Subject: wheel drive for children's ride-on cars

We supply drives to a large maker of children's electric cars, who reopens our price every year. We need a new motor gearbox, one for each driven wheel, at 100,000 a year. This is a cheap product: where two designs both work, the cheaper one wins.

Car and child weigh up to 45 kg, on 250 mm wheels. Loaded, on the flat, the car should reach at least 5 km/h; it must never exceed 8 km/h, even with the wheel off the ground. Each unit must give 3 N m at the wheel continuously and stand 13 N m for moments, when the wheel spins. Children also drive into walls, so the gears must survive a stalled motor until the car's breaker opens, about 3 s. Expect 100 hours of driving outdoors, forward and back, in dust and on wet grass.

We buy the motor, a brushed RS550: 12 V, 15,000 rpm without load, 76 W drawn at 0.044 N m, 0.356 N m stalled. It is 57 mm long and 37.9 mm across its ring. Its 3.175 mm shaft stands 21 mm out of the face, past a 13 mm pilot 4.5 mm high; two M3 threads lie 25 mm apart. Slots in the face must get cooling air. The car has the battery, the switches and a 10 A self-resetting breaker for each motor. Its harness takes a two-pole plug with 9.5 mm blades.

A fixed 10 mm axle passes through the unit and carries the weight. The wheel has a socket for five lobes, 63.6 mm over the tips, 44 mm at the roots and 14 mm high, with one valley round and four flat. Two 4 mm screws in the car's body stop the unit turning. They lie 87 mm from the axle towards the motor, 42 and 37 mm either side of the centre line.

The room is 210 mm long, 110 mm wide and 125 mm along the axle, motor included. Keep it under 650 g.

---

**From road speed to ratio**

A 250 mm wheel at 8 km/h turns at 170 rpm. The motor runs free at 15,000 rpm, so the ratio must be above 88. At 0.044 N m the motor still turns at 15,000 × (1 − 0.044/0.356) = 13,100 rpm, and 5 km/h needs 106 rpm at the wheel, so the ratio must stay under 124. I count on 92 % for each greased plastic mesh. With four meshes, 3 N m then needs at least 95:1. I settle on 107:1, which gives 140 rpm free, 3.4 N m at the working point and 27 N m at stall.

A worm would do this in one step, but it wastes much of a small battery's energy and resists being pushed by hand. A planetary set in line with the wheel is blocked by the axle. Spur gears with the motor beside the axle suit both the room and the price.

Three meshes would save a gear. The last one can be 10:42 at module 2, whose 87 mm wheel nearly fills the width. Sharing the rest evenly asks for a 55-tooth wheel of module 1.5 in the mesh before it. That wheel reaches 42 mm from a shaft only 52 mm from the axle, and cuts into everything that turns round the axle. Giving the first mesh 7.8:1 instead puts a wheel over 63 mm across beside the motor, where it crowds one of the car's two screws. So I take four: 10:44 at module 0.8, 17:30 at 1.25, 11:36 at 1.5 and 10:42 at 2.

**Folding the train round the axle**

The centre distances are 21.6, 29.4, 35.25 and 52 mm. In a straight line, with 49 mm of drum and 27.5 mm of nose, the case would be 215 mm long. That is over the limit, so the shafts zigzag and the motor comes to 110 mm from the axle.

Folded, the wheels must pass over one another. Gear B's wheel and the output gear lie low, gear A's and gear C's wheels high. Gear C's wheel runs 0.9 mm above the output gear and comes within 24 mm of the axle's centre, so the output's hub is 45 mm across there, 1.4 mm clear of it. Gear B's wheel clears the output teeth by 1 mm.

The motor's seat is raised 15 mm above the floor, so that its short shaft reaches gear A's high wheel. The middle of that mesh lies 11.5 mm beyond the pilot. At stall the tooth pushes with 95 N, and 95 N × 11.5 mm on a 3.175 mm shaft makes about 350 MPa, which a hardened shaft bears.

**Teeth, pins and journal**

A slip clutch would limit the torque, but it adds pieces and needs setting. The breaker ends a stall in about 3 s, so I size the teeth for 27 N m. On the output gear, with the whole force at one tooth's tip, 630 N × 3.5 mm over a root 24 mm wide and 3.6 mm thick gives 43 MPa. The same sum gives 44 MPa on gear B's eleven-tooth pinion. The radial part of the force takes 3 to 6 MPa off that on the pulled side. Moist PA6 yields at about 45 MPa, which leaves almost no margin; PBT yields at about 55 MPa. A spinning wheel causes less than half of this.

The motor pinion is steel. From there acetal and PBT alternate: gear A acetal, B PBT, C acetal, output PBT. Unlike plastics wear each other less than like ones. PA6 may cost less than PBT, but soaked in wet grass it swells until the last mesh binds.

Ball bearings are out at this price. The three gears run greased on steel pins of 5, 5.5 and 8 mm, bearing over nearly the whole of their hubs, 17, 22.8 and 38 mm long. Gear A is the fastest, at 3,400 rpm: under 30 N over 5 × 17 mm is about 0.3 MPa at 0.9 m/s. I draft the bores by 0.6 degrees. On a straight pin the longest would stand 0.4 mm off at one end, so the pins taper with the bores, with 0.2 mm of play on diameter.

The output turns on a plastic journal 34.4 mm across at its top. The journal is a tube tied by six ribs to a sleeve for the axle. Ribs 12 mm deep behind the floor stiffen it and support pin C. The case carries no rider, only torque: 27 N m at 87 mm puts about 310 N on the car's screws together.

**Pieces that leave a straight mould**

At 100,000 a year all the plastic pieces are injection moulded, with no side slides if I can avoid them. Output gear and wheel lobes would like to be one piece, but its waist, between an 87 mm gear and a 71 mm flange, would need slides. I split it at the hub. Five face dogs, 6 mm high, join output gear and coupling, and the drum's 67 mm opening keeps the flange in. On a hub 43 mm across the dogs would be 3.8 mm thick, and I estimate 55 MPa at the skin of their root fillets at stall, which is all that PBT bears. On the 45 mm hub they are 4.8 mm thick, and their force acts 20 mm from the axle's centre instead of 19.5: 55 × 3.8/4.8 × 19.5/20 makes 42 MPa.

Base and cover are black PP with 2 mm walls. It is cheap, takes grease and hardly takes up water. They part in one plane, with a 2 mm lip inside the rim to hold grease. Both halves carry the pins: pressed into the base, steadied in the cover. The gear wheels have thin webs and ribs, to save mass and to avoid thick sections that sink.

The motor pinion is turned and hobbed from free-cutting steel. The pins are cold headed from wire, since turning three tapered pins for each unit would cost more.

**Air and leads**

At its working point the motor takes 76 W and gives about 60 W, so some 15 W is heat. It lies on four ribs in a sleeve on the base. Air enters between them and reaches the face through three ducts, roofed against the gear room. The leads, of 2.5 mm², are soldered to the tabs, with a 100 nF capacitor across them. A cable tie on the sleeve takes any pull and keeps them off the hot can. They end in the keyed 50 A plug.

**Assembly and service**

The pinion is pressed on the motor, and capacitor and leads are soldered. The motor enters the base from behind, the pinion passing through the pilot hole, and two M3 screws go in from inside. Then come the pins, gear B, the output gear, gears C and A, the coupling and the cover, all from above. One screw from the front and five from the rear close the case. The plastic gears lift out again in reverse order; changing the motor also means opening the case.

**Against the brief**

- Speed: met. 6.6 km/h free at 12 V, or 7.2 on a full battery's 13 V, against at most 8. 5.8 km/h against at least 5 at the working torque, which pushes with 27 N a wheel, 6 % of the weight and more than a firm flat takes.
- 3 N m continuous: to be tested. I calculate 3.4 N m, but that rests on 92 % for each mesh, and the motor's heat in its sleeve is unproven.
- 13 N m: to be tested. The teeth see only about 22 MPa, but I estimate that the journal leans 0.6 degrees. That is 0.25 mm over the 24 mm teeth, so one end bears more, and the stress there has to be worked out before release.
- Stall: to be tested. By my sums the teeth reach 44 MPa and the dogs 42 MPa, and PBT yields at about 55 MPa. Summer heat eats into that margin, and PBT is less tough than moist nylon, so the test has to be run warm and with hard knocks. First, the teeth's stress with the journal leaning, about twice as far as at 13 N m, has to be set against PBT's yield when warm. If it is higher, the journal must be stiffer, and teeth and dogs thicker or of a stronger grade. This is the price of having no clutch, and it relies on the car's breaker.
- Room: met. 186 × 99 × 113 mm, against 210 × 110 × 125 mm.
- Mass: met. The pieces add up to about 595 g, against 650 g. My working figure was 500 g; teeth and dogs sized for stall, and PBT, which is heavier than nylon, cost the difference.
- Axle and plug: met. The bore is 10.2 mm at its narrowest for the 10 mm axle, and the plug has two 9.5 mm blades.
- Motor: missed as drawn. It fits, but only three of the four slots in its face get air. Gear A covers the fourth, so I ask the buyer whether three will do if the motor stays cool at 3 N m.
- Wheel: the lobes have the size asked. They rise 16.3 mm from their flange, because the drum hides the lowest 2.3 mm, and so 14 mm stand clear. The grip in the socket is to be tested.
- Body screws: to be tested. The ears' holes are 4.8 mm wide and narrow to 4.67 mm, so that two 4 mm screws still enter when their spacing is 0.6 mm out. Holes of 4.2 mm would narrow to 4.07 mm and leave hardly any room for such errors.
- Dust and wet grass: to be tested. Damp nylon grows about 0.7 %, which would take 0.2 of the last mesh's 0.28 mm backlash. Soaked for days, at 2 %, that mesh would bind and the output's 0.6 mm of end float would be used up. Gear B, output gear and coupling are therefore PBT, which runs well on acetal and grows 0.2 % at most. That takes 0.06 mm of the backlash and 0.1 mm of the float. The motor also breathes outside air.
- 100 hours: to be tested, with gear A's bore and the brushes first.
- Cost: not costed. Pieces and moulds still have to be priced.

**Open points**

The model that follows has no air for the motor's fourth slot yet.

- Fourth slot: holds up the release, until the buyer accepts three, or the base gets a fourth duct and gear A makes room for it.
- 13 N m and stall: hold up the release too, until the teeth's stress with the journal leaning is worked out for both, and the PBT teeth and dogs have stood a stall warm.

design.py (build123d, millimetres) builds the pieces and their assembly, and ends with product, the parts list, where each made piece names the folder of its shop programs. Its other words: bodies: what moves as one, the first standing still; joins: how the copies of a body hold; joints: a tree, each at 0 in the pose drawn; flexible: thin and springy; couples: gears, screws, belts and cables; cables: drawn only; order: each copy with the way it comes from, and how far; show: about six seconds of the product at work; stands: false if it is held, hung or bolted down; mounted: what a wall, door or bench holds; part_of: the larger machine; in_place: wound, tied or threaded where it sits; yearly: how many are made in a year; spec: the ratings, loads, sizes and flows of such a product; drives: what moves each axis. Part 1 of 2:

FILE: design.py
"""Wheel gearbox of a ride-on car: an motor, four spur meshes (107:1) and a five-lobed wheel coupling."""

import math
from collections import namedtuple

from build123d import *


# Moulding
WALL = 2
DRAFT = 1
FINE_DRAFT = 0.6  # teeth, journal, gear pins and the bores that run on them
EDGE_R = 1.6
INNER_R = 0.5
RIB = 1.5
LEAD_IN, SMALL_LEAD_IN = 0.5, 0.3

# Gear train: module, teeth of pinion and wheel, the pinion's profile shift (the wheel has the opposite), the wheel's face, backlash
Mesh = namedtuple("Mesh", "module pinion wheel shift face backlash")
MESH_A = Mesh(0.8, 10, 44, 0.3, 8, 0.14)  # motor to gear A
MESH_B = Mesh(1.25, 17, 30, 0.3, 8, 0.2)  # gear A to gear B
MESH_C = Mesh(1.5, 11, 36, 0.3, 13, 0.22)  # gear B to gear C
MESH_OUT = Mesh(2, 10, 42, 0.3, 24, 0.28)  # gear C to the output gear
PRESSURE_ANGLE = 20
TO_C, TO_B, TO_A = -18, 69.5, -17  # bearings of the zigzag from the output to shafts C, B and A


def centres(mesh):
    return mesh.module * (mesh.pinion + mesh.wheel) / 2


def polar(radius, angle):
    return Vector(radius, 0).rotate(Axis.Z, angle)


def lean(height, draft=DRAFT):
    return height * math.tan(math.radians(draft))


AT_C = polar(centres(MESH_OUT), TO_C)
AT_B = AT_C + polar(centres(MESH_C), TO_B)
AT_A = AT_B + polar(centres(MESH_B), TO_A)
TO_MOTOR = -math.degrees(math.asin(AT_A.Y / centres(MESH_A)))  # the motor lies on the centre line
AT_MOTOR = AT_A + polar(centres(MESH_A), TO_MOTOR)

# Case outline at the parting
DRUM_R = 49
NOSE_R = 27.5
BULGE_C_R = 33
BULGE_B_R = 25
WAIST = Vector(48.5, 38.5)  # where the flank beside gear B draws in
WAIST_END_X = 72
CORNER_R = 0.8

# Heights over the outside of the base's floor
SHELF_Z = 15  # the motor's seat, close under gear A
PARTING_Z = 21
BULGE_B_Z = 32
NOSE_Z = 35
DECK_Z = 44
DRUM_Z = 51

# Cover
DRUM_PROUD = 0.1
DRUM_EDGE_R, DECK_EDGE_R = 0.8, 2.4
OPENING_D = 67
STEP_X = 91
POCKET_A_R = 21.2
POCKET_MOTOR_R = 8.5
CREASE_X = 118
CREASE_R = 3
NOSE_SLOPE = 20
PAD_B_R, PAD_B_H = 14.5, 0.8
PAD_C_R, PAD_C_H = 18.5, 0.5
PAD_DRAFT, PAD_EDGE_R = 5, 0.4
PIN_BOSS_R, PIN_BOSS_H = 4.3, 6
PIN_BOSS_A_R, PIN_BOSS_A_H = 4.7, 4
BOSS_EDGE_R = 0.5
VENT_D = 2
RIB_DROP = 0.7  # ribs stop under the tops of their bosses
RIB_END_H, RIB_EDGE_R = 0.3, 0.5
RIB_A_END = Vector(114.5, -1)
RIB_C_END = Vector(87, -28.5)
THRUST_H, THRUST_W = 0.8, 1.5  # the faces that the hubs run against
GUIDE_W, GUIDE_PLAY = 1.4, 1  # a greased ring round the coupling's flange keeps dirt out, and catches it under overload; its play keeps the flange free until then
LIP_H, LIP_W, LIP_PLAY, LIP_CHAMFER = 2, 0.9, 0.15, 0.3

# Base
RAMP_X, RAMP_ANGLE, RAMP_R = 71, 65, 4  # the floor rises to the motor seat
SLEEVE_D, SLEEVE_L, SLEEVE_WALL, SLEEVE_RIBS, AIR_GAP = 38.4, 28, 1.6, 4, 1.8  # the motor lies on the sleeve's ribs, and draws its air in between them
SLEEVE_MOUTH = SLEEVE_D + 2 * lean(SLEEVE_L, FINE_DRAFT)
SLEEVE_R = SLEEVE_MOUTH / 2 + AIR_GAP + SLEEVE_WALL
DUCT_FROM, DUCT_TO, DUCT_W, DUCT_R = 9.5, 20.4, 9, 1.5  # ducts in the seat lead that air to the slots in the motor's face
DUCTS, DUCT_ANGLE = 3, -135  # none lies under gear A
MOTOR_PAD_R, MOTOR_PAD_H, CAN_PLAY = 4, 1.7, 0.5
JOURNAL_R, JOURNAL_Z = 17.2, 50
JOURNAL_RIBS, JOURNAL_RIB, JOURNAL_RIB_DROP = 6, 2, 1
AXLE_D = 10.2  # for the 10 mm axle of a ride-on car
AXLE_WAIST_Z = 28  # the bore's two core pins meet here
AXLE_SLEEVE_R, AXLE_SLEEVE_Z = 7.5, 51
REAR_H, REAR_END_H, REAR_FLAT_R, REAR_PROUD = 12, 4, 28, 0.4  # ribs behind the floor keep the journal square and carry pin C's boss
REAR_RIB_ANGLES = range(45, 316, 30)  # two more run to pins B and C
REAR_GUSSETS_C, REAR_GUSSET_L = [-110, -60, -10], 18  # bearings and length
GUSSETS_B, GUSSET_L, GUSSET_H = [TO_A, 90, 190, 180 + TO_B], 18, 12  # inside, round pin B's boss
EAR_X, EAR_W, EAR_HOLE_D = 87, 9, 4.8  # wide enough for errors in the spacing of the car's 4 mm screws
EAR_YS = [42, -37]
EAR_SPOT_D, EAR_SPOT_DEPTH = 6.6, 0.4  # a spot face on the long ear
EAR_T = PARTING_Z - SHELF_Z  # flush with the motor's seat
EAR_CORE_AT = Vector(EAR_X, max(EAR_YS) - EAR_HOLE_D - WALL)  # the long ear's neck is cored from the rear

# Gear pins of drawn wire: diameter of the foot, step in radius at the cover, length, and heights of the lower end and of the thrust faces in base and cover.
# Over its foot a pin tapers like the moulded bore that runs on it, so that the gear bears from end to end
Pin = namedtuple("Pin", "at d step length z seat_z top_z")
THRUST_Z = DECK_Z - WALL - THRUST_H
PIN_A = Pin(AT_A, 5, 0, 34, 12.4, SHELF_Z + WALL + THRUST_H, 35.2)
PIN_B = Pin(AT_B, 5.5, 0, 38, 10.2, 18, THRUST_Z)
PIN_C = Pin(AT_C, 8, 0.6, 55, -6.8, WALL + THRUST_H, THRUST_Z)
PINS = [PIN_A, PIN_B, PIN_C]
PIN_PRESS, PIN_SLIP, PIN_RUN = 0.05, 0.15, 0.2  # in the base, in the cover and in the gear
KNURL_L = 4.5  # a straight knurl on each pin's foot, 0.2 over its diameter, bites into the base by 0.25; it is rolled but not drawn
PIN_STEP_ANGLE = 30
SEAT_WALL, SEAT_FLOOR, PIN_CHAMFER, PIN_HEADROOM = 2.5, 1, 0.4, 0.5
END_PLAY, OUT_END_PLAY = 0.2, 0.3  # at each end of a hub; more for the output, which is two mouldings long

# Screws: thread, length, head across and high, length of the point
Screw = namedtuple("Screw", "d length head_d head_h point")
NOSE_SCREW = Screw(4.2, 16, 8, 3.4, 3.4)
CASE_SCREW = Screw(2.9, 13, 5.5, 2.4, 2.3)
MOTOR_SCREW = Screw(3, 8, 5.6, 2.4, 0.35)  # ISO 7045 head
SPRING_WASHER_D, SPRING_WASHER_T, SPRING_WASHER_SPLIT = 6.2, 0.8, 0.3  # DIN 127 B, captive on the motor screw
WASHER_D, WASHER_T = 7, 0.5  # ISO 7089, captive under it
RECESS_ANGLE = 60
NOSE_SCREW_AT, NOSE_SCREW_TURN = Vector(124.5, 0), 20
NOSE_BOSS_R, NOSE_BOSS_Z = 6.5, 35.5
NOSE_POST_R = 4.6
NOSE_PILOT_D, NOSE_CLEAR_D = 3.4, 4.6
CASE_PILOT_D, CASE_CLEAR_D, CASE_PILOT_L, POST_PILOT_L = 2.3, 3.3, 9.8, 11.4
MOTOR_CLEAR_D = 3.4
SCREW_BOSS_R, SCREW_BOSS_H, SCREW_BOSS_DRAFT = 3.2, 11, 1.5
LUG_R = 4.7  # the base's lugs under the cover's screw bosses
LUG_BORE_D, LUG_T, LUG_RISE = 6.1, 3.8, 1.8
DRUM_LUG_ANGLE, DRUM_LUG_OUT = 130, 2
NOSE_LUG = Vector(95.5, 33)
WAIST_LUG = Vector(33, -45.5)
DRUM_LUGS = [polar(DRUM_R + DRUM_LUG_OUT, side * DRUM_LUG_ANGLE) for side in (1, -1)]
LUGS = [(NOSE_LUG, SHELF_Z), (WAIST_LUG, 0), *((at, 0) for at in DRUM_LUGS)]  # place and underside
POST_AT, POST_Z = Vector(84, -21.5), 31  # the screw post inside the case

# Gears
ROOT_ROUND = 0.35  # height of a root's rounding, in modules
HUB_STEP, BORE_CHAMFER = 0.05, 0.25
POCKET_CORNER_R, POCKET_FLOOR_R = 1, 0.6
CORE_RIB, CORE_CORNER_R = 1.2, 0.5
GEAR_RIBS, GEAR_RIB = 6, 1.4
GATES, GATE_OFF, GATE_PAD_D = 3, 4, 3  # pads on every other rib, well outside the thrust face, take the gates; the stubs have 1.3 or more of free air

# Compound gears: their meshes, the walls of hub, web and rim, and the rim of a cored pinion; the others are solid on their pins
Gear = namedtuple("Gear", "pin driven driving hub web rim pinion_rim")
GEAR_A = Gear(PIN_A, MESH_A, MESH_B, 1.6, 2, 2.2, 3.4)
GEAR_B = Gear(PIN_B, MESH_B, MESH_C, 2, 2.4, 3.3, None)
GEAR_C = Gear(PIN_C, MESH_C, MESH_OUT, 2.2, 2.4, 3.4, None)
PINION_D = MESH_A.module * (MESH_A.pinion + 2 + 2 * MESH_A.shift)  # the full tip circle of the shifted teeth
PINION_L, PINION_BORE, PINION_CHAMFER = 10, 3.15, 0.3
PINION_Z = PIN_A.top_z - END_PLAY - (MESH_A.face + PINION_L) / 2
JOURNAL_PLAY = 0.15  # a side
OUT_HUB_R = 22.5  # thick enough for the dogs' roots at stall, and 1.4 clear of gear C's wheel
OUT_Z = WALL + THRUST_H + OUT_END_PLAY
OUT_RIM, OUT_WEB, OUT_RIBS, OUT_RIB = 3.2, 2.2, MESH_OUT.wheel // 2, 1.1  # the web, and a rib at one root of every tooth, back the rim
DOG_Z, DOG_H, DOG_PLAY = 31, 6, 0.15  # face dogs between output gear and coupling, with their play a side
DOG_ROOT_R = 1  # the dogs' tips have a chamfer of the same size, which clears it and leads them in
RELIEF_W, RELIEF_DEPTH = 4, 1.2  # a notch in each gap's floor clears the gate's stub on the dog that seats there

# Coupling
LOBES = 5
LOBE_ANGLE = 57
LOBE_TIP_R, LOBE_ROOT_R, VALLEY_APEX_R, VALLEY_ANGLE = 31.8, 22, 18, 82
LOBE_WALL, LOBE_H = 2.6, 14  # the height stands clear of the drum
VALLEY_FILLET, ROUND_VALLEY_R = 2.5, 7  # four valleys have a flat root, the fifth a round one
LOBE_TIP_FILLET, LOBE_EDGE_R, LOBE_FOOT_R = 0.9, 0.4, 0.5
FLANGE_R, FLANGE_T = 35.5, 2.4
FLANGE_Z = DRUM_Z - WALL - OUT_END_PLAY
COLLAR_R = 20
EJECTOR_D, EJECTOR_R, EJECTOR_DEPTH = 6, 25, 0.2  # an ejector's seat in each lobe

# RS550 motor, its leads and plug
CAN_D, CAN_L, CAN_T = 35.8, 57, 1
FLUX_RING_D, FLUX_RING_FROM, FLUX_RING_L = 37.9, 4, 34
PILOT_D, PILOT_H, PILOT_PLAY = 13, 4.5, 0.1
FACE_T, MOTOR_HOLES = 3, 25
MOTOR_SCREWS = [AT_MOTOR + Vector(0, side * MOTOR_HOLES / 2) for side in (1, -1)]
SHAFT_D, SHAFT_L, SHAFT_TAIL, BUSH_PLAY = 3.175, 21, 6, 0.04  # the hardened shaft of a ride-on 550; the mesh lies 11.5 beyond its bush
FACE_VENTS, FACE_VENT_R, FACE_VENT_L, FACE_VENT_W = 4, 12, 8, 3.2
WINDOW_AT, WINDOW_L, WINDOW_W = 45, 15, 5
MAGNET_BORE, ARMATURE_D, ARMATURE_FROM, ARMATURE_L = 24, 23, 9, 30
MAGNET_GAP, COMMUTATOR_D, BRUSH_W, BRUSH_L, BRUSH_H = 10, 8, 5, 12, 6
TAB_Y, TAB_W, TAB_T, TAB_DROP, TAB_L = 13, 2.8, 0.5, 3.5, 8
CAPACITOR_X, CAPACITOR_D, CAPACITOR_T, CAPACITOR_WIRE, SOLDER_L = 11.5, 6, 2.4, 0.6, 7
LEAD_D, LEAD_BEND_R = 2.8, 10  # thin-wall car cable FLRY 2.5 mm2, 105 C
SHRINK_D, SHRINK_L, SHRINK_FROM = 3.8, 12, 1.5
TIE_Z, TIE_W, TIE_T, TIE_HEAD = -9.5, 3.6, 1.2, (4.6, 6.4, 6.2)  # the tie on the base's sleeve takes any pull off the tabs, and keeps the leads off the hot can
TIED_R, TIED_ANGLE = SLEEVE_R - lean(SHELF_Z - TIE_Z - TIE_W / 2, FINE_DRAFT) + LEAD_D / 2, 152  # where the leads lie under it
PLUG_AT = Vector(-12, 20)  # behind the drum, with the leads clear of the axle
PLUG_L, PLUG_W, PLUG_H, PLUG_WALL, PLUG_PITCH = 34, 25, 17, 1.2, 11  # its mouth takes two housed receptacles, each 13 across the blade
KEY_W, KEY_H, CATCH_L, CATCH_H = 1.5, 2, 4, 1.5
BLADE_W, BLADE_T, BLADE_L = 9.5, 1.2, 12  # DIN 46244 tabs
LIFT = CAN_L + SHAFT_TAIL - SHELF_Z  # of the base's floor over the end of the motor

ORIGIN = Vector()  # the output's axis
UP = Align.CENTER, Align.CENTER, Align.MIN
DOWN = Align.CENTER, Align.CENTER, Align.MAX


def level(z):
    return Plane.XY.offset(z)


def boss(at, radius, root_z, tip_z, draft=DRAFT, edge=0):
    """A round boss or core pin that narrows from its root to its tip, upward or downward."""
    height = abs(tip_z - root_z)
    with BuildPart(Plane(origin=(at.X, at.Y, root_z), x_dir=(1, 0, 0), z_dir=(0, 0, tip_z - root_z))) as cone:
        if draft:
            Cone(radius, radius - lean(height, draft), height, align=UP)
        else:
            Cylinder(radius, height, align=UP)
        if edge:
            fillet(cone.faces().sort_by(Axis.Z)[-1 if tip_z > root_z else 0].edges(), edge)
    return cone.part


def prism(outline, root_z, tip_z, draft=DRAFT, edge=0):
    """An outline extruded with draft from its root to its tip, upward or downward; edge rounds the tip."""
    with BuildPart() as solid:
        with BuildSketch(level(root_z)):
            add(outline)
        extrude(amount=abs(tip_z - root_z), taper=draft)
        if edge:
            fillet(solid.edges().group_by(Axis.Z)[-1], edge)
        if tip_z < root_z:
            mirror(about=level(root_z), mode=Mode.REPLACE)
    return solid.part


def hole(at, diameter, mouth_z, end_z, draft=0, lead=LEAD_IN):
    """The room of a cored hole, with a 45 degree lead-in at its mouth."""
    radius, way = diameter / 2, math.copysign(1, end_z - mouth_z)
    mouth = [(radius + lead, mouth_z), (radius - lean(lead, draft), mouth_z + way * lead)] if lead else [(radius, mouth_z)]
    with BuildPart() as pin:
        with BuildSketch(Plane.XZ):
            Polygon((0, mouth_z), *mouth, (radius - lean(abs(end_z - mouth_z), draft), end_z), (0, end_z), align=None)
        revolve(axis=Axis.Z)
    return Pos(at) * pin.part


def rib(start, end, z, height, end_height=None, width=RIB, draft=DRAFT, edge=0, flat=0):
    """A drafted rib that stands on z. If end_height is given, its back slopes after the length flat; edge rounds it."""
    run = end - start
    along = Plane(origin=(start.X, start.Y, z), x_dir=run, z_dir=(0, 0, 1))
    with BuildPart() as web:
        with BuildSketch(along):
            Rectangle(run.length, width, align=(Align.MIN, Align.CENTER))
        extrude(amount=height, taper=draft)
        if end_height is not None:
            back = run.normalized() * (height - end_height) + Vector(0, 0, run.length - flat)
            split(bisect_by=Plane(origin=start + run.normalized() * flat + Vector(0, 0, z + height), z_dir=back), keep=Keep.BOTTOM)
        if edge:
            fillet(web.faces().sort_by(Axis.Z)[-1].edges().sort_by(SortBy.LENGTH)[-2:], edge)
    return web.part


def pear():
    """Drum and nose, joined by a straight flank and a waisted one."""
    flank = math.degrees(math.acos((DRUM_R - NOSE_R) / AT_MOTOR.X))
    waist = math.degrees(math.atan2(WAIST.Y, WAIST.X) + math.acos(DRUM_R / WAIST.length))
    back = polar(1, flank + 90)
    shoulder = AT_MOTOR + polar(NOSE_R, flank)
    with BuildSketch() as plan:
        with BuildLine():
            straight = Line(polar(DRUM_R, -flank), AT_MOTOR + polar(NOSE_R, -flank))
            ThreePointArc(straight @ 1, AT_MOTOR + Vector(NOSE_R, 0), shoulder)
            taper = Line(shoulder, shoulder + back * ((WAIST_END_X - shoulder.X) / back.X))
            TangentArc(taper @ 1, WAIST, tangent=back)
            Line(WAIST, polar(DRUM_R, waist))
            ThreePointArc(polar(DRUM_R, waist), (-DRUM_R, 0), straight @ 0)
        make_face()
    return plan.sketch


def rim_outline(inset=0):
    """The outline on which base and cover meet."""
    with BuildSketch() as plan:
        add(pear())
        for at, radius in (AT_C, BULGE_C_R), (AT_B, BULGE_B_R):
            with Locations(at):
                Circle(radius)
        offset(amount=CORNER_R)  # out and in again rounds the notches
        offset(amount=-CORNER_R - inset)
    return plan.sketch


def deck_outline(inset, corner):
    """The high part of the cover, with its pockets over gear A and the motor's pinion."""
    with BuildSketch() as plan:
        add(pear())
        with Locations((STEP_X, 0)):
            Rectangle(2 * DRUM_R, 2 * DRUM_R, align=(Align.MIN, Align.CENTER), mode=Mode.SUBTRACT)
        for at, radius in (AT_C, BULGE_C_R), (AT_A, POCKET_A_R), (AT_MOTOR, POCKET_MOTOR_R):
            with Locations(at):
                Circle(radius)
        offset(amount=CORNER_R)  # out, in and out again rounds notches and corners
        offset(amount=-CORNER_R - inset - corner)
        offset(amount=corner)
    return plan.sketch


def brim(solid, way):
    """The edges between a form's side walls and its faces that look up (1) or down (-1)."""
    lid = [edge for face in solid.faces() if face.normal_at().Z * way > 0.5 for edge in face.edges()]
    return ShapeList(edge for edge in lid if lid.count(edge) == 1)


def nose_form(inset, edge):
    """The low end of the cover: a flat, then a slope."""
    top, crease_x = NOSE_Z - inset, CREASE_X - lean(inset, NOSE_SLOPE / 2)
    far_x = crease_x + NOSE_R
    with BuildPart() as nose:
        with BuildSketch(level(PARTING_Z)):
            add(pear())
            if inset:
                offset(amount=-inset)
            with Locations((STEP_X - 4 * WALL, 0)):
                Rectangle(2 * DRUM_R, 2 * DRUM_R, align=(Align.MIN, Align.CENTER), mode=Mode.INTERSECT)
        extrude(amount=DECK_Z - PARTING_Z, taper=DRAFT)
        with BuildSketch(Plane.XZ) as above:
            Polygon((0, top), (crease_x, top), (far_x, top - lean(NOSE_R, NOSE_SLOPE)), (far_x, DRUM_Z), (0, DRUM_Z), align=None)
            fillet(above.vertices().sort_by_distance((crease_x, top, 0))[0], CREASE_R)
        extrude(amount=DRUM_R, both=True, mode=Mode.SUBTRACT)
        fillet(brim(nose.part, 1).filter_by_position(Axis.X, STEP_X, far_x), edge)
    return nose.part


def cover_form(inset=0):
    """The cover as a solid; with an inset, the room under it."""
    edge = INNER_R if inset else DECK_EDGE_R
    with BuildPart() as form:
        add(prism(deck_outline(inset, edge + CORNER_R), PARTING_Z, DECK_Z - inset, edge=edge))
        add(nose_form(inset, edge))
        add(boss(AT_B, BULGE_B_R - inset, PARTING_Z, BULGE_B_Z - inset, edge=edge))
        add(boss(ORIGIN, DRUM_R + DRUM_PROUD - inset, PARTING_Z, DRUM_Z - inset, edge=min(edge, DRUM_EDGE_R)))
        add(boss(NOSE_SCREW_AT, NOSE_BOSS_R + lean(NOSE_BOSS_Z - PARTING_Z) - inset, PARTING_Z, NOSE_BOSS_Z - inset, edge=BOSS_EDGE_R))
    return form.part


def pin_r(pin, z):
    """A pin's radius at a height in the case."""
    return pin.d / 2 - lean(z - pin.seat_z, FINE_DRAFT) - (pin.step if z >= pin.top_z else 0)


def boss_top(pin):
    return DECK_Z + (PIN_BOSS_A_H if pin is PIN_A else PIN_BOSS_H)


def make_cover():
    ceiling = DECK_Z - WALL
    high, low = PIN_BOSS_H - RIB_DROP, PIN_BOSS_A_H - RIB_DROP
    ribs = [(AT_C, AT_B, high, high), (AT_B, AT_A, high, low), (AT_A, RIB_A_END, low, RIB_END_H), (AT_C, RIB_C_END, high, RIB_END_H)]
    pilots = [(at, PARTING_Z, PARTING_Z + CASE_PILOT_L) for at, _ in LUGS] + [(POST_AT, POST_Z, POST_Z + POST_PILOT_L)]
    with BuildPart() as cover:
        # Outside: round pads, the pins' bosses and their ribs, the screw bosses
        add(cover_form())
        add([boss(at, radius, ceiling, DECK_Z + height, PAD_DRAFT, PAD_EDGE_R) for at, radius, height in ((AT_B, PAD_B_R, PAD_B_H), (AT_C, PAD_C_R, PAD_C_H))])
        add([boss(pin.at, PIN_BOSS_A_R if pin is PIN_A else PIN_BOSS_R, ceiling, boss_top(pin), FINE_DRAFT, BOSS_EDGE_R) for pin in PINS])
        add([rib(start, end, DECK_Z - WALL / 2, first + WALL / 2, last + WALL / 2, edge=RIB_EDGE_R) for start, end, first, last in ribs])
        add([boss(at, SCREW_BOSS_R, PARTING_Z, PARTING_Z + SCREW_BOSS_H, SCREW_BOSS_DRAFT, BOSS_EDGE_R) for at, _ in LUGS])

        # Inside: the hollow of the pad over gear C, the ring round the flange, thrust faces over the gears, the screw post, and the rebate for the base's lip
        add([cover_form(WALL), boss(AT_C, PAD_C_R - WALL, ceiling, ceiling + PAD_C_H, PAD_DRAFT)], mode=Mode.SUBTRACT)
        add(boss(ORIGIN, FLANGE_R + GUIDE_PLAY + GUIDE_W, DRUM_Z - WALL, FLANGE_Z - FLANGE_T))
        add(hole(ORIGIN, 2 * (FLANGE_R + GUIDE_PLAY), FLANGE_Z - FLANGE_T, DRUM_Z - WALL, DRAFT), mode=Mode.SUBTRACT)
        add([boss(pin.at, pin.d / 2 + THRUST_W, ceiling + PAD_C_H, pin.top_z) for pin in PINS])
        add(boss(POST_AT, SCREW_BOSS_R, ceiling, POST_Z))
        add(prism(rim_outline(WALL - LIP_W - LIP_PLAY), PARTING_Z, PARTING_Z + LIP_H + END_PLAY), mode=Mode.SUBTRACT)

        # The drum's opening, the pins' seats with their vents, the screws' holes
        add(boss(ORIGIN, OPENING_D / 2, DRUM_Z - WALL, DRUM_Z, draft=-DRAFT), mode=Mode.SUBTRACT)
        add([hole(pin.at, 2 * pin_r(pin, pin.top_z) + PIN_SLIP, pin.top_z, pin.z + pin.length + PIN_HEADROOM, FINE_DRAFT, SMALL_LEAD_IN) for pin in PINS], mode=Mode.SUBTRACT)
        add([hole(pin.at, VENT_D, boss_top(pin), ceiling, lead=0) for pin in PINS], mode=Mode.SUBTRACT)
        add([hole(at, CASE_PILOT_D, mouth_z, end_z, FINE_DRAFT) for at, mouth_z, end_z in pilots], mode=Mode.SUBTRACT)
        add(hole(NOSE_SCREW_AT, NOSE_CLEAR_D, NOSE_BOSS_Z, NOSE_BOSS_Z - WALL, lead=0), mode=Mode.SUBTRACT)
    return cover.part


def base_form(inset=0):
    """The base as a solid; with an inset, the room in it."""
    foot_x = RAMP_X - lean(inset, RAMP_ANGLE / 2)
    head_x, far_x = foot_x + SHELF_Z / lean(1, RAMP_ANGLE), AT_MOTOR.X + 2 * NOSE_R
    with BuildPart() as form:
        add(prism(rim_outline(inset), PARTING_Z, -WALL))
        with BuildSketch(Plane.XZ) as below:
            Polygon((-far_x, -2 * WALL), (far_x, -2 * WALL), (far_x, SHELF_Z + inset), (head_x, SHELF_Z + inset), (foot_x, inset), (-far_x, inset), align=None)
            fillet(below.vertices().filter_by_position(Axis.X, foot_x - 1, head_x + 1), RAMP_R)
        extrude(amount=2 * DRUM_R, both=True, mode=Mode.SUBTRACT)
        fillet(brim(form.part, -1), INNER_R if inset else EDGE_R)
    return form.part


def journal_r(z):
    return JOURNAL_R + lean(JOURNAL_Z - z, FINE_DRAFT)


def lug_bores():
    """Counterbores for the heads of the case screws: place, underside of the base, and the face that the head bears on."""
    return [(at, z, PARTING_Z - LUG_T) for at, z in LUGS] + [(POST_AT, SHELF_Z / 2, POST_Z - LUG_T)]


def air_ducts(grow=0):
    """Ducts over the slots in the motor's face; grow moves their outline outward."""
    with BuildSketch() as plan:
        with Locations(AT_MOTOR):
            with PolarLocations((DUCT_FROM + DUCT_TO) / 2, DUCTS, DUCT_ANGLE, 360 * DUCTS / FACE_VENTS):
                RectangleRounded(DUCT_TO - DUCT_FROM + 2 * grow, DUCT_W + 2 * grow, DUCT_R + grow)
    return plan.sketch


def rear_ribs():
    """The axle's sleeve and the journal's tube go on behind the floor. Ribs tie them to the wall and to the bosses of pins B and C."""
    tube_r, root_z, deep, shallow = journal_r(WALL), -WALL / 2, REAR_H + WALL / 2, REAR_END_H + WALL / 2
    sleeve_r, margin = AXLE_SLEEVE_R + lean(AXLE_SLEEVE_Z - WALL, FINE_DRAFT), WALL + EDGE_R / 2
    spoke_r = sleeve_r - WALL / 2
    ties = [(AT_C, AT_B), *((at.normalized() * spoke_r, at) for at in (AT_B, AT_C))]
    gussets = [(AT_B, AT_B + Vector(0, BULGE_B_R - margin)), *((AT_C, AT_C + polar(REAR_GUSSET_L, angle)) for angle in REAR_GUSSETS_C)]
    with BuildPart() as rear:
        add(boss(ORIGIN, tube_r, root_z, REAR_H + REAR_PROUD))
        add(boss(ORIGIN, tube_r - RIB, REAR_H + REAR_PROUD, root_z, FINE_DRAFT), mode=Mode.SUBTRACT)
        add([rib(polar(spoke_r, angle), polar(DRUM_R - margin, angle), root_z, deep, shallow, flat=REAR_FLAT_R - spoke_r) for angle in REAR_RIB_ANGLES])
        add([rib(start, end, root_z, deep) for start, end in ties] + [rib(start, end, root_z, deep, shallow) for start, end in gussets])
        add(boss(ORIGIN, sleeve_r, root_z, REAR_H + REAR_PROUD))
        add([boss(pin.at, pin.d / 2 + SEAT_WALL, root_z, REAR_H + REAR_PROUD, edge=BOSS_EDGE_R) for pin in (PIN_B, PIN_C)])
        mirror(about=Plane.XY, mode=Mode.REPLACE)
    return rear.part


def make_base():
    shelf, post_z, sleeve_z, rear_z = SHELF_Z + WALL, NOSE_BOSS_Z - WALL, SHELF_Z - SLEEVE_L, -REAR_H - REAR_PROUD
    rib_h = JOURNAL_Z - JOURNAL_RIB_DROP - WALL
    with BuildPart() as room:  # less what stands on the floor and its ramp
        add(base_form(WALL))
        add([boss(at, LUG_R + lean(PARTING_Z - z, SCREW_BOSS_DRAFT), z, PARTING_Z, SCREW_BOSS_DRAFT) for at, z in LUGS], mode=Mode.SUBTRACT)
        add(boss(POST_AT, LUG_R + lean(POST_Z), 0, POST_Z), mode=Mode.SUBTRACT)
        add([rib(AT_B, AT_B + polar(GUSSET_L, angle), WALL, GUSSET_H, REAR_END_H) for angle in GUSSETS_B], mode=Mode.SUBTRACT)
    with BuildSketch() as ears:
        for y in EAR_YS:
            with Locations((EAR_X, y / 2)):
                Rectangle(EAR_W, abs(y))
            with Locations((EAR_X, y)):
                Circle(EAR_W / 2)
    with BuildSketch() as motor_pad:  # it roofs the ducts and bears the washers
        add(air_ducts(WALL))
        with Locations(AT_MOTOR):
            Circle(PILOT_D / 2 + WALL)
            SlotCenterToCenter(MOTOR_HOLES, 2 * MOTOR_PAD_R, rotation=90)

    with BuildPart() as journal:  # a tube, six ribs and the axle's sleeve
        add(boss(ORIGIN, journal_r(WALL), WALL, JOURNAL_Z, FINE_DRAFT, BOSS_EDGE_R))
        add(boss(ORIGIN, OUT_HUB_R, WALL, WALL + THRUST_H, draft=0))
        add(boss(ORIGIN, JOURNAL_R - WALL, JOURNAL_Z, WALL, FINE_DRAFT), mode=Mode.SUBTRACT)
        with PolarLocations(0, JOURNAL_RIBS):
            add(rib(Vector(AXLE_D / 2, 0), Vector(JOURNAL_R - WALL / 2, 0), WALL, rib_h, width=JOURNAL_RIB + 2 * lean(rib_h, FINE_DRAFT), draft=FINE_DRAFT))
        add(boss(ORIGIN, AXLE_SLEEVE_R + lean(AXLE_SLEEVE_Z - WALL, FINE_DRAFT), WALL, AXLE_SLEEVE_Z, FINE_DRAFT))

    with BuildPart() as foot:  # pin A's seat reaches down beside the can
        add(boss(AT_A, PIN_A.d / 2 + SEAT_WALL, SHELF_Z, PIN_A.z - SEAT_FLOOR))
        add(boss(AT_MOTOR, (CAN_D + CAN_PLAY) / 2, PIN_A.z - SEAT_FLOOR, SHELF_Z), mode=Mode.SUBTRACT)

    with BuildPart() as base:
        # The tray with its screw lugs, its ears and its lip
        add(base_form())
        add([boss(at, LUG_R, PARTING_Z, z + LUG_RISE, FINE_DRAFT, BOSS_EDGE_R) for at, z in LUGS])
        add(prism(ears.sketch, PARTING_Z, PARTING_Z - EAR_T))
        add(room.part, mode=Mode.SUBTRACT)
        with BuildSketch(level(PARTING_Z)):
            add(rim_outline(WALL - LIP_W))
            add(rim_outline(WALL), mode=Mode.SUBTRACT)
        extrude(amount=LIP_H)
        chamfer(base.faces().sort_by(Axis.Z)[-1].outer_wire().edges(), LIP_CHAMFER)

        # The floor: pin B's boss, the thrust faces, the screw posts, the journal and the ribs behind it
        add(boss(AT_B, PIN_B.d / 2 + SEAT_WALL, WALL, PIN_B.seat_z - THRUST_H))
        add([boss(pin.at, pin.d / 2 + THRUST_W, pin.seat_z - THRUST_H, pin.seat_z) for pin in PINS])
        add([boss(POST_AT, LUG_R + lean(POST_Z - PARTING_Z), PARTING_Z, POST_Z), boss(NOSE_SCREW_AT, NOSE_POST_R, shelf, post_z, edge=BOSS_EDGE_R)])
        add([journal.part, rear_ribs()])
        for z in rear_z, AXLE_SLEEVE_Z:
            add(hole(ORIGIN, AXLE_D + 2 * lean(abs(AXLE_WAIST_Z - z), FINE_DRAFT), z, AXLE_WAIST_Z, FINE_DRAFT, SMALL_LEAD_IN), mode=Mode.SUBTRACT)

        # The seat for the face of a 550 motor: a ribbed sleeve, the air's ducts, the pilot's hole and two M3 screws
        add([boss(AT_MOTOR, SLEEVE_R, SHELF_Z, sleeve_z, FINE_DRAFT, BOSS_EDGE_R), prism(motor_pad.sketch, shelf, shelf + MOTOR_PAD_H)])
        add(hole(AT_MOTOR, SLEEVE_MOUTH, sleeve_z, SHELF_Z, FINE_DRAFT), mode=Mode.SUBTRACT)
        add(Pos(AT_MOTOR) * prism(sectors(DUCT_FROM, SLEEVE_R - SLEEVE_WALL, SLEEVE_RIBS, RIB, POCKET_CORNER_R), sleeve_z, SHELF_Z, FINE_DRAFT), mode=Mode.SUBTRACT)
        add(foot.part)
        add(prism(air_ducts(), SHELF_Z, SHELF_Z + MOTOR_PAD_H), mode=Mode.SUBTRACT)
        add(hole(AT_MOTOR, PILOT_D + PILOT_PLAY, SHELF_Z, shelf + MOTOR_PAD_H), mode=Mode.SUBTRACT)
        add([hole(at, MOTOR_CLEAR_D, shelf + MOTOR_PAD_H, SHELF_Z, lead=0) for at in MOTOR_SCREWS], mode=Mode.SUBTRACT)

        # Holes for the pins, the case's screws and the car's fixings
        add([hole(pin.at, pin.d - PIN_PRESS, pin.seat_z, pin.z, lead=SMALL_LEAD_IN) for pin in PINS], mode=Mode.SUBTRACT)
        add([hole(pin.at, pin.d + 2 * lean(pin.z - rear_z), rear_z, pin.z - WALL, DRAFT, lead=0) for pin in (PIN_B, PIN_C)], mode=Mode.SUBTRACT)
        add([hole(at, LUG_BORE_D + 2 * lean(seat - z + WALL), z - WALL, seat, DRAFT, lead=0) for at, z, seat in lug_bores()], mode=Mode.SUBTRACT)
        add([hole(at, CASE_CLEAR_D, seat, seat + LUG_T, lead=0) for at, _, seat in lug_bores()], mode=Mode.SUBTRACT)
        add(hole(NOSE_SCREW_AT, NOSE_PILOT_D, post_z, shelf, FINE_DRAFT), mode=Mode.SUBTRACT)
        add([hole(Vector(EAR_X, y), EAR_HOLE_D, PARTING_Z, PARTING_Z - EAR_T, FINE_DRAFT, SMALL_LEAD_IN) for y in EAR_YS], mode=Mode.SUBTRACT)
        add(hole(Vector(EAR_X, max(EAR_YS)), EAR_SPOT_D, PARTING_Z, PARTING_Z - EAR_SPOT_DEPTH, PAD_DRAFT, lead=0), mode=Mode.SUBTRACT)
        add(hole(EAR_CORE_AT, EAR_HOLE_D, PARTING_Z - EAR_T, PARTING_Z - WALL, DRAFT, lead=0), mode=Mode.SUBTRACT)
    return base.part


Toothing = namedtuple("Toothing", "module count shift backlash")


def pinion_of(mesh):
    return Toothing(mesh.module, mesh.pinion, mesh.shift, mesh.backlash / 2)


def wheel_of(mesh):
    return Toothing(mesh.module, mesh.wheel, -mesh.shift, mesh.backlash / 2)


def root_r(teeth):
    return teeth.module * (teeth.count / 2 - 1.25 + teeth.shift)


def tip_r(teeth):
    return teeth.module * (teeth.count / 2 + 1 + teeth.shift)


def tooth_outline(teeth, grow=0, tip=None):
    """Involute teeth with round roots, the first on +x; grow moves the whole outline outward."""
    pressure = math.radians(PRESSURE_ANGLE)
    pitch_r = teeth.module * teeth.count / 2
    base_r = pitch_r * math.cos(pressure)
    thickness = teeth.module * (math.pi / 2 + 2 * teeth.shift * math.tan(pressure)) - teeth.backlash
    half_at_base = thickness / 2 / pitch_r + math.tan(pressure) - pressure + grow / base_r
    root, top = root_r(teeth) + grow, (tip or tip_r(teeth)) + grow
    foot = max(base_r, root + ROOT_ROUND * teeth.module)
    first, last = (math.sqrt((r / base_r) ** 2 - 1) for r in (foot, top))
    rolls = [math.sqrt(first**2 + (last**2 - first**2) * k / 5) for k in range(6)]
    flank = [(base_r * math.hypot(1, roll), math.degrees(half_at_base - roll + math.atan(roll))) for roll in rolls]
    step = 360 / teeth.count
    with BuildLine() as tooth:
        rise = Spline([polar(r, -angle) for r, angle in flank])
        fall = Spline([polar(r, angle) for r, angle in reversed(flank)])
        ThreePointArc(rise @ 1, (top, 0), fall @ 0)
        ThreePointArc(fall @ 1, polar(root, step / 2), polar(foot, step - flank[0][1]))
    edges = [edge.rotate(Axis.Z, k * step) for k in range(teeth.count) for edge in tooth.edges()]
    return Face(Wire(edges))


def toothed(teeth, low, high, full_at, draft=FINE_DRAFT):
    """A moulded ring of teeth that tapers upward, and has its nominal size at the height full_at."""
    return loft([level(z) * tooth_outline(teeth, lean(full_at - z, draft)) for z in (low, high)], ruled=True, mode=Mode.PRIVATE)


def sectors(inner_r, outer_r, count, web, corner):
    """The pockets between a hub, a rim and their ribs."""
    with BuildSketch() as plan:
        Circle(outer_r)
        Circle(inner_r, mode=Mode.SUBTRACT)
        with PolarLocations(outer_r, count):
            Rectangle(2 * outer_r, web, mode=Mode.SUBTRACT)
        offset(amount=-corner)
        offset(amount=corner)
    return plan.sketch


def recess(inner_r, outer_r, face_z, floor_z):
    """A ring-shaped hollow in a wheel's side, with its sizes at the face."""
    side = lean(abs(floor_z - face_z))
    with BuildPart() as ring:
        with BuildSketch(Plane.XZ) as section:
            Polygon((inner_r, face_z), (outer_r, face_z), (outer_r - side, floor_z), (inner_r + side, floor_z), align=None)
            fillet(section.vertices().sort_by_distance((outer_r, floor_z, 0))[0], POCKET_FLOOR_R)
        revolve(axis=Axis.Z)
    return ring.part


def hub_length(gear):
    return gear.pin.top_z - gear.pin.seat_z - 2 * END_PLAY


def hub_r(gear):
    return (gear.pin.d + PIN_RUN) / 2 + gear.hub


def gear_gates(gear):
    return [polar(hub_r(gear) + GATE_OFF, k * 360 / GATES) for k in range(GATES)]


def bore_ends(gear):
    """Where the bore is widest and where narrowest; gear B alone lies with its wheel toward the base."""
    return (0, hub_length(gear)) if gear is GEAR_B else (hub_length(gear), 0)


def gear_bore(gear):
    """One cone from end to end, which follows the pin with even play."""
    wide_z, narrow_z = bore_ends(gear)
    inward = math.copysign(BORE_CHAMFER, narrow_z - wide_z)
    wide_r = pin_r(gear.pin, gear.pin.seat_z + END_PLAY + BORE_CHAMFER) + PIN_RUN / 2
    narrow_r = wide_r - lean(hub_length(gear) - 2 * BORE_CHAMFER, FINE_DRAFT)
    side = [(wide_r + BORE_CHAMFER, wide_z), (wide_r, wide_z + inward), (narrow_r, narrow_z - inward), (narrow_r + BORE_CHAMFER, narrow_z)]
    with BuildPart() as bore:
        with BuildSketch(Plane.XZ):
            Polygon((0, wide_z), *side, (0, narrow_z), align=None)
        revolve(axis=Axis.Z)
    return bore.part


def compound_gear(gear, wheel_draft=FINE_DRAFT):
    """A wheel with its outer face on z = 0, and its pinion above it."""
    wheel, pinion, face, end = wheel_of(gear.driven), pinion_of(gear.driving), gear.driven.face, hub_length(gear)
    rim_r, web_z = root_r(wheel) - gear.rim, (face - gear.web) / 2
    with BuildPart() as part:
        add(toothed(wheel, 0, face, face / 2, wheel_draft))
        add(recess(gear.pin.d / 2, rim_r, face, web_z + gear.web), mode=Mode.SUBTRACT)
        add(toothed(pinion, web_z + gear.web, end, end - gear.driving.face / 2))
        add(prism(sectors(hub_r(gear), rim_r, GEAR_RIBS, GEAR_RIB, POCKET_CORNER_R), 0, web_z, edge=POCKET_FLOOR_R), mode=Mode.SUBTRACT)
        if gear.pinion_rim:
            cores = sectors(hub_r(gear), root_r(pinion) - gear.pinion_rim, GEAR_RIBS, CORE_RIB, CORE_CORNER_R)
            add(prism(cores, end, web_z + gear.web + HUB_STEP, FINE_DRAFT), mode=Mode.SUBTRACT)
        add([boss(at, GATE_PAD_D / 2, web_z, 0) for at in gear_gates(gear)])
        add(gear_bore(gear), mode=Mode.SUBTRACT)
    return part.part


def make_gear_a():
    return compound_gear(GEAR_A, wheel_draft=0)  # straight teeth, to bear evenly on the hobbed pinion


def make_gear_b():
    return compound_gear(GEAR_B)


def make_gear_c():
    return compound_gear(GEAR_C)


def dog_gaps(mouth_z, floor_z, turn):
    """The five gaps between the dogs that join the output gear and the coupling, their chamfered mouths, and the notches in their floors."""
    half, inner, outer, way = 90 / LOBES, JOURNAL_R - WALL, OUT_HUB_R + 2 * WALL, math.copysign(1, floor_z - mouth_z)
    with BuildSketch() as plan:
        with PolarLocations(0, LOBES, turn):
            Polygon(polar(inner, -half), polar(outer, -half), polar(outer, half), polar(inner, half), align=None)
        offset(amount=(DOG_PLAY + lean(DOG_H)) / 2, kind=Kind.INTERSECTION)
    with BuildSketch() as mouths:
        add(plan.sketch)
        offset(amount=DOG_ROOT_R, kind=Kind.INTERSECTION)
    with BuildSketch() as notches:
        with PolarLocations(JOURNAL_R + WALL, LOBES, turn):
            Rectangle(4 * WALL, RELIEF_W)
    return [prism(plan.sketch, mouth_z, floor_z, edge=DOG_ROOT_R), prism(mouths.sketch, mouth_z, mouth_z + way * 2 * DOG_ROOT_R, draft=45),
            prism(notches.sketch, floor_z, floor_z + way * RELIEF_DEPTH, PAD_DRAFT)]


def journal_bore(low, high):
    return hole(ORIGIN, 2 * (journal_r(low) + JOURNAL_PLAY), low, high, FINE_DRAFT)


def make_output_gear():
    wheel = wheel_of(MESH_OUT)
    low, high = OUT_Z, OUT_Z + MESH_OUT.face
    middle = (low + high) / 2
    pockets = sectors(OUT_HUB_R, root_r(wheel) - OUT_RIM, OUT_RIBS, OUT_RIB, POCKET_CORNER_R).rotate(Axis.Z, 180 / wheel.count)
    with BuildPart() as gear:
        add(toothed(wheel, low, high, middle))
        add([prism(pockets, face_z, middle + way * OUT_WEB / 2, edge=POCKET_FLOOR_R) for face_z, way in ((low, -1), (high, 1))], mode=Mode.SUBTRACT)
        add(boss(ORIGIN, OUT_HUB_R - HUB_STEP, high, DOG_Z + DOG_H))
        add(journal_bore(low, DOG_Z), mode=Mode.SUBTRACT)
        add(boss(ORIGIN, journal_r(DOG_Z) + JOURNAL_PLAY, DOG_Z, DOG_Z + DOG_H, -FINE_DRAFT), mode=Mode.SUBTRACT)
        add(dog_gaps(DOG_Z + DOG_H, DOG_Z, 0), mode=Mode.SUBTRACT)
    return gear.part


def valley(flat, inset):
    """The notch between two lobes, opening toward +x."""
    radius = VALLEY_FILLET if flat else ROUND_VALLEY_R
    with BuildSketch() as plan:
        apex = Vector(VALLEY_APEX_R, 0)
        Polygon(apex, apex + polar(2 * LOBE_TIP_R, -VALLEY_ANGLE / 2), apex + polar(2 * LOBE_TIP_R, VALLEY_ANGLE / 2), align=None)
        if flat:
            Circle(LOBE_ROOT_R, mode=Mode.SUBTRACT)
        offset(amount=-radius)
        offset(amount=radius + inset)
    return plan.sketch


def lobe_outline(inset=0):
    """Five lobes, the first on +x; with an inset, the hollow inside them."""
    with BuildSketch() as plan:
        Circle(LOBE_TIP_R - inset)
        for k in range(LOBES):
            add(valley(k > 0, inset), rotation=(k - 0.5) * 360 / LOBES, mode=Mode.SUBTRACT)
        offset(amount=-LOBE_TIP_FILLET)
        offset(amount=LOBE_TIP_FILLET)
    return plan.sketch


def make_coupling():
    top, under = DRUM_Z + LOBE_H, FLANGE_Z - FLANGE_T
    with BuildPart() as coupling:
        add(prism(lobe_outline(), FLANGE_Z, top))
        add(prism(lobe_outline(LOBE_WALL), top, FLANGE_Z), mode=Mode.SUBTRACT)
        fillet(coupling.faces().sort_by(Axis.Z)[-1].edges(), LOBE_EDGE_R)
        add([boss(ORIGIN, FLANGE_R, under, FLANGE_Z), boss(ORIGIN, OUT_HUB_R, under, DOG_Z)])
        roots = coupling.edges().filter_by_position(Axis.Z, under - 0.01, FLANGE_Z + 0.01).filter_by(lambda edge: math.hypot((edge @ 0).X, (edge @ 0).Y) < OPENING_D / 2)
        fillet(roots, LOBE_FOOT_R)
        add(boss(ORIGIN, COLLAR_R, FLANGE_Z, JOURNAL_Z))
        add(journal_bore(DOG_Z, JOURNAL_Z), mode=Mode.SUBTRACT)
        add(dog_gaps(DOG_Z, DOG_Z + DOG_H, 180 / LOBES), mode=Mode.SUBTRACT)
        with BuildSketch(level(FLANGE_Z)):
            with PolarLocations(EJECTOR_R, LOBES):
                Circle(EJECTOR_D / 2)
        extrude(amount=-EJECTOR_DEPTH, mode=Mode.SUBTRACT)
    return coupling.part


def make_pinion():
    with BuildPart() as pinion:
        with BuildSketch(Plane.XZ) as section:
            with Locations((PINION_BORE / 2, 0)):
                Rectangle((PINION_D - PINION_BORE) / 2, PINION_L, align=Align.MIN)
            chamfer(section.vertices(), PINION_CHAMFER)
        revolve(axis=Axis.Z)
        extrude(tooth_outline(pinion_of(MESH_A), tip=PINION_D / 2 + HUB_STEP), PINION_L, dir=(0, 0, 1), mode=Mode.INTERSECT)
    return pinion.part


def make_motor():
    """The fixed part of the RS550: its face on z = 0, the can below."""
    room_r, tab_z = CAN_D / 2 - CAN_T, -CAN_L - TAB_DROP
    with BuildPart() as motor:
        Cylinder(CAN_D / 2, CAN_L, align=DOWN)
        fillet(motor.faces().sort_by(Axis.Z)[-1].edges(), CAN_T)
        with Locations((0, 0, -FLUX_RING_FROM)):
            Cylinder(FLUX_RING_D / 2, FLUX_RING_L, align=DOWN)
        add(boss(ORIGIN, PILOT_D / 2, 0, PILOT_H, draft=0, edge=BOSS_EDGE_R))
        add(boss(ORIGIN, PILOT_D / 2, -CAN_L, -CAN_L - PILOT_H, draft=0, edge=BOSS_EDGE_R))
        with Locations((0, 0, -FACE_T)):
            Cylinder(room_r, CAN_L - 2 * FACE_T, align=DOWN, mode=Mode.SUBTRACT)
        with BuildSketch(level(-ARMATURE_FROM)):  # two ferrite magnets
            Circle(room_r)
            Circle(MAGNET_BORE / 2, mode=Mode.SUBTRACT)
            Rectangle(CAN_D, MAGNET_GAP, mode=Mode.SUBTRACT)
        extrude(amount=-ARMATURE_L)
        with Locations((0, 0, FACE_T - CAN_L)):  # brushes in their holders
            with GridLocations(0, COMMUTATOR_D + BUSH_PLAY + BRUSH_L, 1, 2):
                Box(BRUSH_W, BRUSH_L, BRUSH_H, align=UP)
        Hole((SHAFT_D + BUSH_PLAY) / 2)
        with Locations(*((0, side * MOTOR_HOLES / 2) for side in (1, -1))):
            Hole(MOTOR_SCREW.d / 2, FACE_T)
        with BuildSketch(level(0), level(FACE_T - CAN_L)):
            with PolarLocations(FACE_VENT_R, FACE_VENTS, 180 / FACE_VENTS):
                SlotOverall(FACE_VENT_L, FACE_VENT_W, rotation=90)
        extrude(amount=-FACE_T, mode=Mode.SUBTRACT)
        with BuildSketch(Plane.YZ):
            with Locations((0, -WINDOW_AT)):
                RectangleRounded(WINDOW_L, WINDOW_W, WINDOW_W / 3)
        extrude(amount=CAN_D, both=True, mode=Mode.SUBTRACT)
        for side in 1, -1:  # solder tabs, bent toward the output
            with Locations((0, side * TAB_Y, tab_z)):
                Box(TAB_T, TAB_W, TAB_DROP, align=UP)
            with Locations((TAB_T / 2, side * TAB_Y, tab_z)):
                Box(TAB_L, TAB_W, TAB_T, align=(Align.MAX, Align.CENTER, Align.CENTER))
    return motor.part


def make_motor_rotor():
    with BuildPart() as rotor:
        with Locations((0, 0, SHAFT_L)):
            Cylinder(SHAFT_D / 2, SHAFT_L + CAN_L + SHAFT_TAIL, align=DOWN)
        chamfer(rotor.edges().filter_by(GeomType.CIRCLE), PINION_CHAMFER)
        with Locations((0, 0, -FACE_T - END_PLAY)):  # spacers and commutator
            Cylinder(COMMUTATOR_D / 2, CAN_L - 2 * (FACE_T + END_PLAY), align=DOWN)
        with Locations((0, 0, -ARMATURE_FROM)):
            Cylinder(ARMATURE_D / 2, ARMATURE_L, align=DOWN)
    return rotor.part


def make_capacitor():
    """A ceramic disc, its legs bent round the motor's rear bearing to lie along the tabs; the origin is on the motor's axis."""
    with BuildPart() as capacitor:
        with Locations((CAPACITOR_X, 0)):
            Cylinder(CAPACITOR_D / 2, CAPACITOR_T)
        fillet(capacitor.edges().filter_by(GeomType.CIRCLE), CAPACITOR_T / 3)
        for y in TAB_Y, -TAB_Y:
            with BuildLine() as leg:
                FilletPolyline((CAPACITOR_X, math.copysign(CAPACITOR_D / 4, y)), (CAPACITOR_X, y), (-SOLDER_L, y), radius=3 * CAPACITOR_WIRE)
            with BuildSketch(Plane(leg.line @ 0, z_dir=leg.line % 0)):
                Circle(CAPACITOR_WIRE / 2)
            sweep(path=leg.line)
    return capacitor.part


def make_shrink_sleeve():
    with BuildPart() as sleeve:
        Cylinder(SHRINK_D / 2, SHRINK_L, align=UP)
        Hole(LEAD_D / 2)
    return sleeve.part


def make_cable_tie():
    """Drawn tight round the motor's sleeve and both leads, its tail cut off; the origin is on the motor's axis."""
    core_r = TIED_R - LEAD_D
    leaves = TIED_ANGLE - math.degrees(math.acos(core_r / TIED_R))  # where the strap lifts off the sleeve
    with BuildPart() as tie:
        with BuildSketch():
            Circle(core_r)
            Polygon(polar(core_r, leaves), polar(TIED_R, TIED_ANGLE), polar(TIED_R, -TIED_ANGLE), polar(core_r, -leaves), align=None)
            bundle = offset(amount=LEAD_D / 2)
            offset(amount=TIE_T)
            add(bundle, mode=Mode.SUBTRACT)
        extrude(amount=TIE_W / 2, both=True)
        with Locations((LEAD_D / 2 - TIED_R - TIE_T / 4, 0)):
            Box(*TIE_HEAD, align=(Align.MAX, Align.CENTER, Align.CENTER))
    return tie.part


def make_plug():
    """Two 9.5 mm blades in a keyed shroud; the leads enter at x = 0, the mouth faces -x."""
    back = Align.MAX, Align.CENTER, Align.CENTER
    with BuildPart() as plug:
        Box(PLUG_L, PLUG_W, PLUG_H, align=back)
        fillet(plug.edges().filter_by(Axis.X), PLUG_WALL)
        with BuildSketch(Plane.YZ.offset(-PLUG_L)):
            Rectangle(PLUG_W - 2 * PLUG_WALL, PLUG_H - 2 * PLUG_WALL)
            with Locations((0, PLUG_WALL - PLUG_H / 2)):  # the key, between the two receptacles
                Rectangle(KEY_W, 2 * KEY_H, mode=Mode.SUBTRACT)
        extrude(amount=PLUG_L / 2, mode=Mode.SUBTRACT)
        with Locations(*((-PLUG_L / 2, side * PLUG_PITCH / 2) for side in (1, -1))):
            Box(BLADE_L, BLADE_T, BLADE_W, align=back)
        with BuildSketch(Plane.XZ.shift_origin((-PLUG_L, 0, PLUG_H / 2))):  # the latch's ramp
            Polygon((CATCH_L, 0), (2 * CATCH_L, 0), (2 * CATCH_L, CATCH_H), align=None)
        extrude(amount=CATCH_L / 2, both=True)
    return plug.part

def pin_profile(pin):
    """A pin's outline from its foot to its top, as radius and height over the foot."""
    radius, tip_z = pin.d / 2, pin.z + pin.length - PIN_CHAMFER
    step = [pin.top_z - pin.step / lean(1, PIN_STEP_ANGLE), pin.top_z] if pin.step else []
    shank = [(pin_r(pin, z), z - pin.z) for z in (pin.seat_z, *step, tip_z)]
    return [(0, 0), (radius - PIN_CHAMFER, 0), (radius, PIN_CHAMFER), *shank, (pin_r(pin, tip_z) - PIN_CHAMFER, pin.length), (0, pin.length)]


def gear_pin(pin):
    with BuildPart() as wire:
        with BuildSketch(Plane.XZ):
            Polygon(*pin_profile(pin), align=None)
        revolve(axis=Axis.Z)
    return wire.part


def make_pin_a():
    return gear_pin(PIN_A)


def make_pin_b():
    return gear_pin(PIN_B)


def make_pin_c():
    return gear_pin(PIN_C)


def make_screw(screw):
    """A pan head screw with a cross recess."""
    d, length, head_d, head_h, point = screw
    tip_d = max(d - 2 * point, d / 5)
    with BuildPart() as part:
        with BuildSketch(Plane.XZ):
            with BuildLine():
                Polyline((0, head_h), (0, -length), (tip_d / 2, -length), (d / 2, point - length), (d / 2, 0), (head_d / 2, 0), (head_d / 2, head_h / 2))
                TangentArc((0, head_h), (head_d / 2, head_h / 2), tangent=(1, 0))
            make_face()
        revolve(axis=Axis.Z)
        for plane in Plane.XZ, Plane.YZ:
            with BuildSketch(plane):
                with Locations((0, head_h)):
                    Trapezoid(head_d * 0.6, head_h * 0.75, RECESS_ANGLE, rotation=180, align=(Align.CENTER, Align.MIN))
            extrude(amount=d / 9, both=True, mode=Mode.SUBTRACT)
    return part.part


def make_motor_screw():
    """The screw with its two captive washers, the spring washer pressed flat."""
    with BuildPart() as screw:
        with BuildSketch():
            Circle(SPRING_WASHER_D / 2)
            Rectangle(SPRING_WASHER_D, SPRING_WASHER_SPLIT, align=(Align.MIN, Align.CENTER), mode=Mode.SUBTRACT)
        extrude(amount=-SPRING_WASHER_T)
        with Locations((0, 0, -SPRING_WASHER_T)):
            Cylinder(WASHER_D / 2, WASHER_T, align=DOWN)
        add(make_screw(MOTOR_SCREW))
    return screw.part


def meshed(wheel_angle, bearing, mesh):
    """The angle of a pinion whose teeth lie in the gaps of its wheel; bearing points from the wheel to the pinion."""
    return bearing + 180 + 180 / mesh.pinion - (wheel_angle - bearing) * mesh.wheel / mesh.pinion


def place(at, z, turn=0, flipped=False):
    return Location((at.X, at.Y, LIFT + z), (0, 0, turn)) * Rot(X=180 * flipped)


ANGLE_C = meshed(LOBE_ANGLE, TO_C, MESH_OUT)
ANGLE_B = meshed(ANGLE_C, TO_B, MESH_C)
ANGLE_A = meshed(ANGLE_B, TO_A, MESH_B)
ANGLE_MOTOR = meshed(ANGLE_A, TO_MOTOR, MESH_A)
TAB_Z = SHELF_Z - CAN_L - TAB_DROP

if __name__ == "__main__":
    case_screw, motor_screw, shrink_sleeve = make_screw(CASE_SCREW), make_motor_screw(), make_shrink_sleeve()
    assembly = Compound(children=[
        place(ORIGIN, 0) * make_base(),  # Base-1
        place(ORIGIN, 0) * make_cover(),  # Cover-1
        place(AT_MOTOR, SHELF_Z) * make_motor(),  # Motor-1
        place(AT_MOTOR, SHELF_Z) * make_motor_rotor(),  # Motor rotor-1
        place(AT_MOTOR, PINION_Z, ANGLE_MOTOR) * make_pinion(),  # Pinion-1
        place(AT_A, PIN_A.top_z - END_PLAY, ANGLE_A, flipped=True) * make_gear_a(),  # Gear A-1
        place(AT_B, PIN_B.seat_z + END_PLAY, ANGLE_B) * make_gear_b(),  # Gear B-1
        place(AT_C, PIN_C.top_z - END_PLAY, ANGLE_C, flipped=True) * make_gear_c(),  # Gear C-1
        place(ORIGIN, 0, LOBE_ANGLE) * make_output_gear(),  # Output gear-1
        place(ORIGIN, 0, LOBE_ANGLE) * make_coupling(),  # Coupling-1
        place(AT_A, PIN_A.z) * make_pin_a(),  # Pin A-1
        place(AT_B, PIN_B.z) * make_pin_b(),  # Pin B-1
        place(AT_C, PIN_C.z) * make_pin_c(),  # Pin C-1
        place(NOSE_SCREW_AT, NOSE_BOSS_Z, NOSE_SCREW_TURN) * make_screw(NOSE_SCREW),  # Nose screw-1
        *[place(at, seat, flipped=True) * case_screw for at, _, seat in lug_bores()],  # Case screw
        *[place(at, SHELF_Z + WALL + MOTOR_PAD_H + WASHER_T + SPRING_WASHER_T) * motor_screw for at in MOTOR_SCREWS],  # Motor screw
        place(AT_MOTOR, TAB_Z - (TAB_T + CAPACITOR_WIRE) / 2) * make_capacitor(),  # Capacitor-1
        *[place(AT_MOTOR + Vector(-SHRINK_FROM, y), TAB_Z) * Rot(Y=-90) * shrink_sleeve for y in (TAB_Y, -TAB_Y)],  # Shrink sleeve
        place(AT_MOTOR, TIE_Z) * make_cable_tie(),  # Cable tie-1
        place(PLUG_AT, PLUG_H / 2 - LIFT) * make_plug(),  # Plug-1
    ])


def world(at, z):
    return [at.X, at.Y, LIFT + z]


def hinge(name, body, at, z):
    return {"name": name, "type": "hinge", "on": "case", "moves": body, "at": world(at, z), "axis": [0, 0, 1]}


def gearing(follows, drive, mesh, between):
    return {"follows": follows, "drive": drive, "ratio": -mesh.wheel / mesh.pinion, "between": between}


def motor_lead(side, finish):
    """From a motor tab through its sleeve, up to the tie clear of the can, then over in a loop and away to the plug."""
    back, up, down, bend = [-1, 0, 0], [0, 0, 1], [0, 0, -1], Vector(-LEAD_BEND_R, 0)
    tab = AT_MOTOR + Vector(TAB_T / 2 - TAB_L, side * TAB_Y)
    sleeve_end = AT_MOTOR + Vector(-SHRINK_FROM - SHRINK_L, side * TAB_Y)
    tied, tie_top = AT_MOTOR + polar(TIED_R, side * TIED_ANGLE), TIE_Z + TIE_W / 2
    way = [
        (tab, TAB_Z, back), (sleeve_end, TAB_Z, back), (sleeve_end + bend, TAB_Z + LEAD_BEND_R, up),
        (tied, TIE_Z - TIE_W, up), (tied, tie_top, up), (tied + bend, tie_top + LEAD_BEND_R, back), (tied + bend * 2, tie_top, down),
        (tied + bend * 4, tie_top - 3 * LEAD_BEND_R, back), (PLUG_AT + Vector(0, side * PLUG_PITCH / 2), PLUG_H / 2 - LIFT, back),
    ]
    return {"d": LEAD_D, "finish": finish, "through": [["case", world(at, z), heading] for at, z, heading in way]}


MOTOR = "brushed DC motor RS550 with flux ring, 12 V, 15000 rpm, 62 W, 6.3 A, 0.044 N m, stall 0.356 N m"
MOTOR_RPM = 15000
MOTOR_TORQUE, MOTOR_STALL, MESH_EFFICIENCY = 0.044, 0.356, 0.92
SLIP_TORQUE = 13  # N m: the short-time load, at which a 250 mm wheel spins under a car of 45 kg with its rider
RATIO = math.prod(mesh.wheel / mesh.pinion for mesh in (MESH_A, MESH_B, MESH_C, MESH_OUT))
GAIN = RATIO * MESH_EFFICIENCY**4
ABOVE, BELOW = [0, 0, 1], [0, 0, -1]

product = {
    "name": "Ride-on car wheel gearbox, 12 V, 15000 rpm",
    "yearly": 100000,
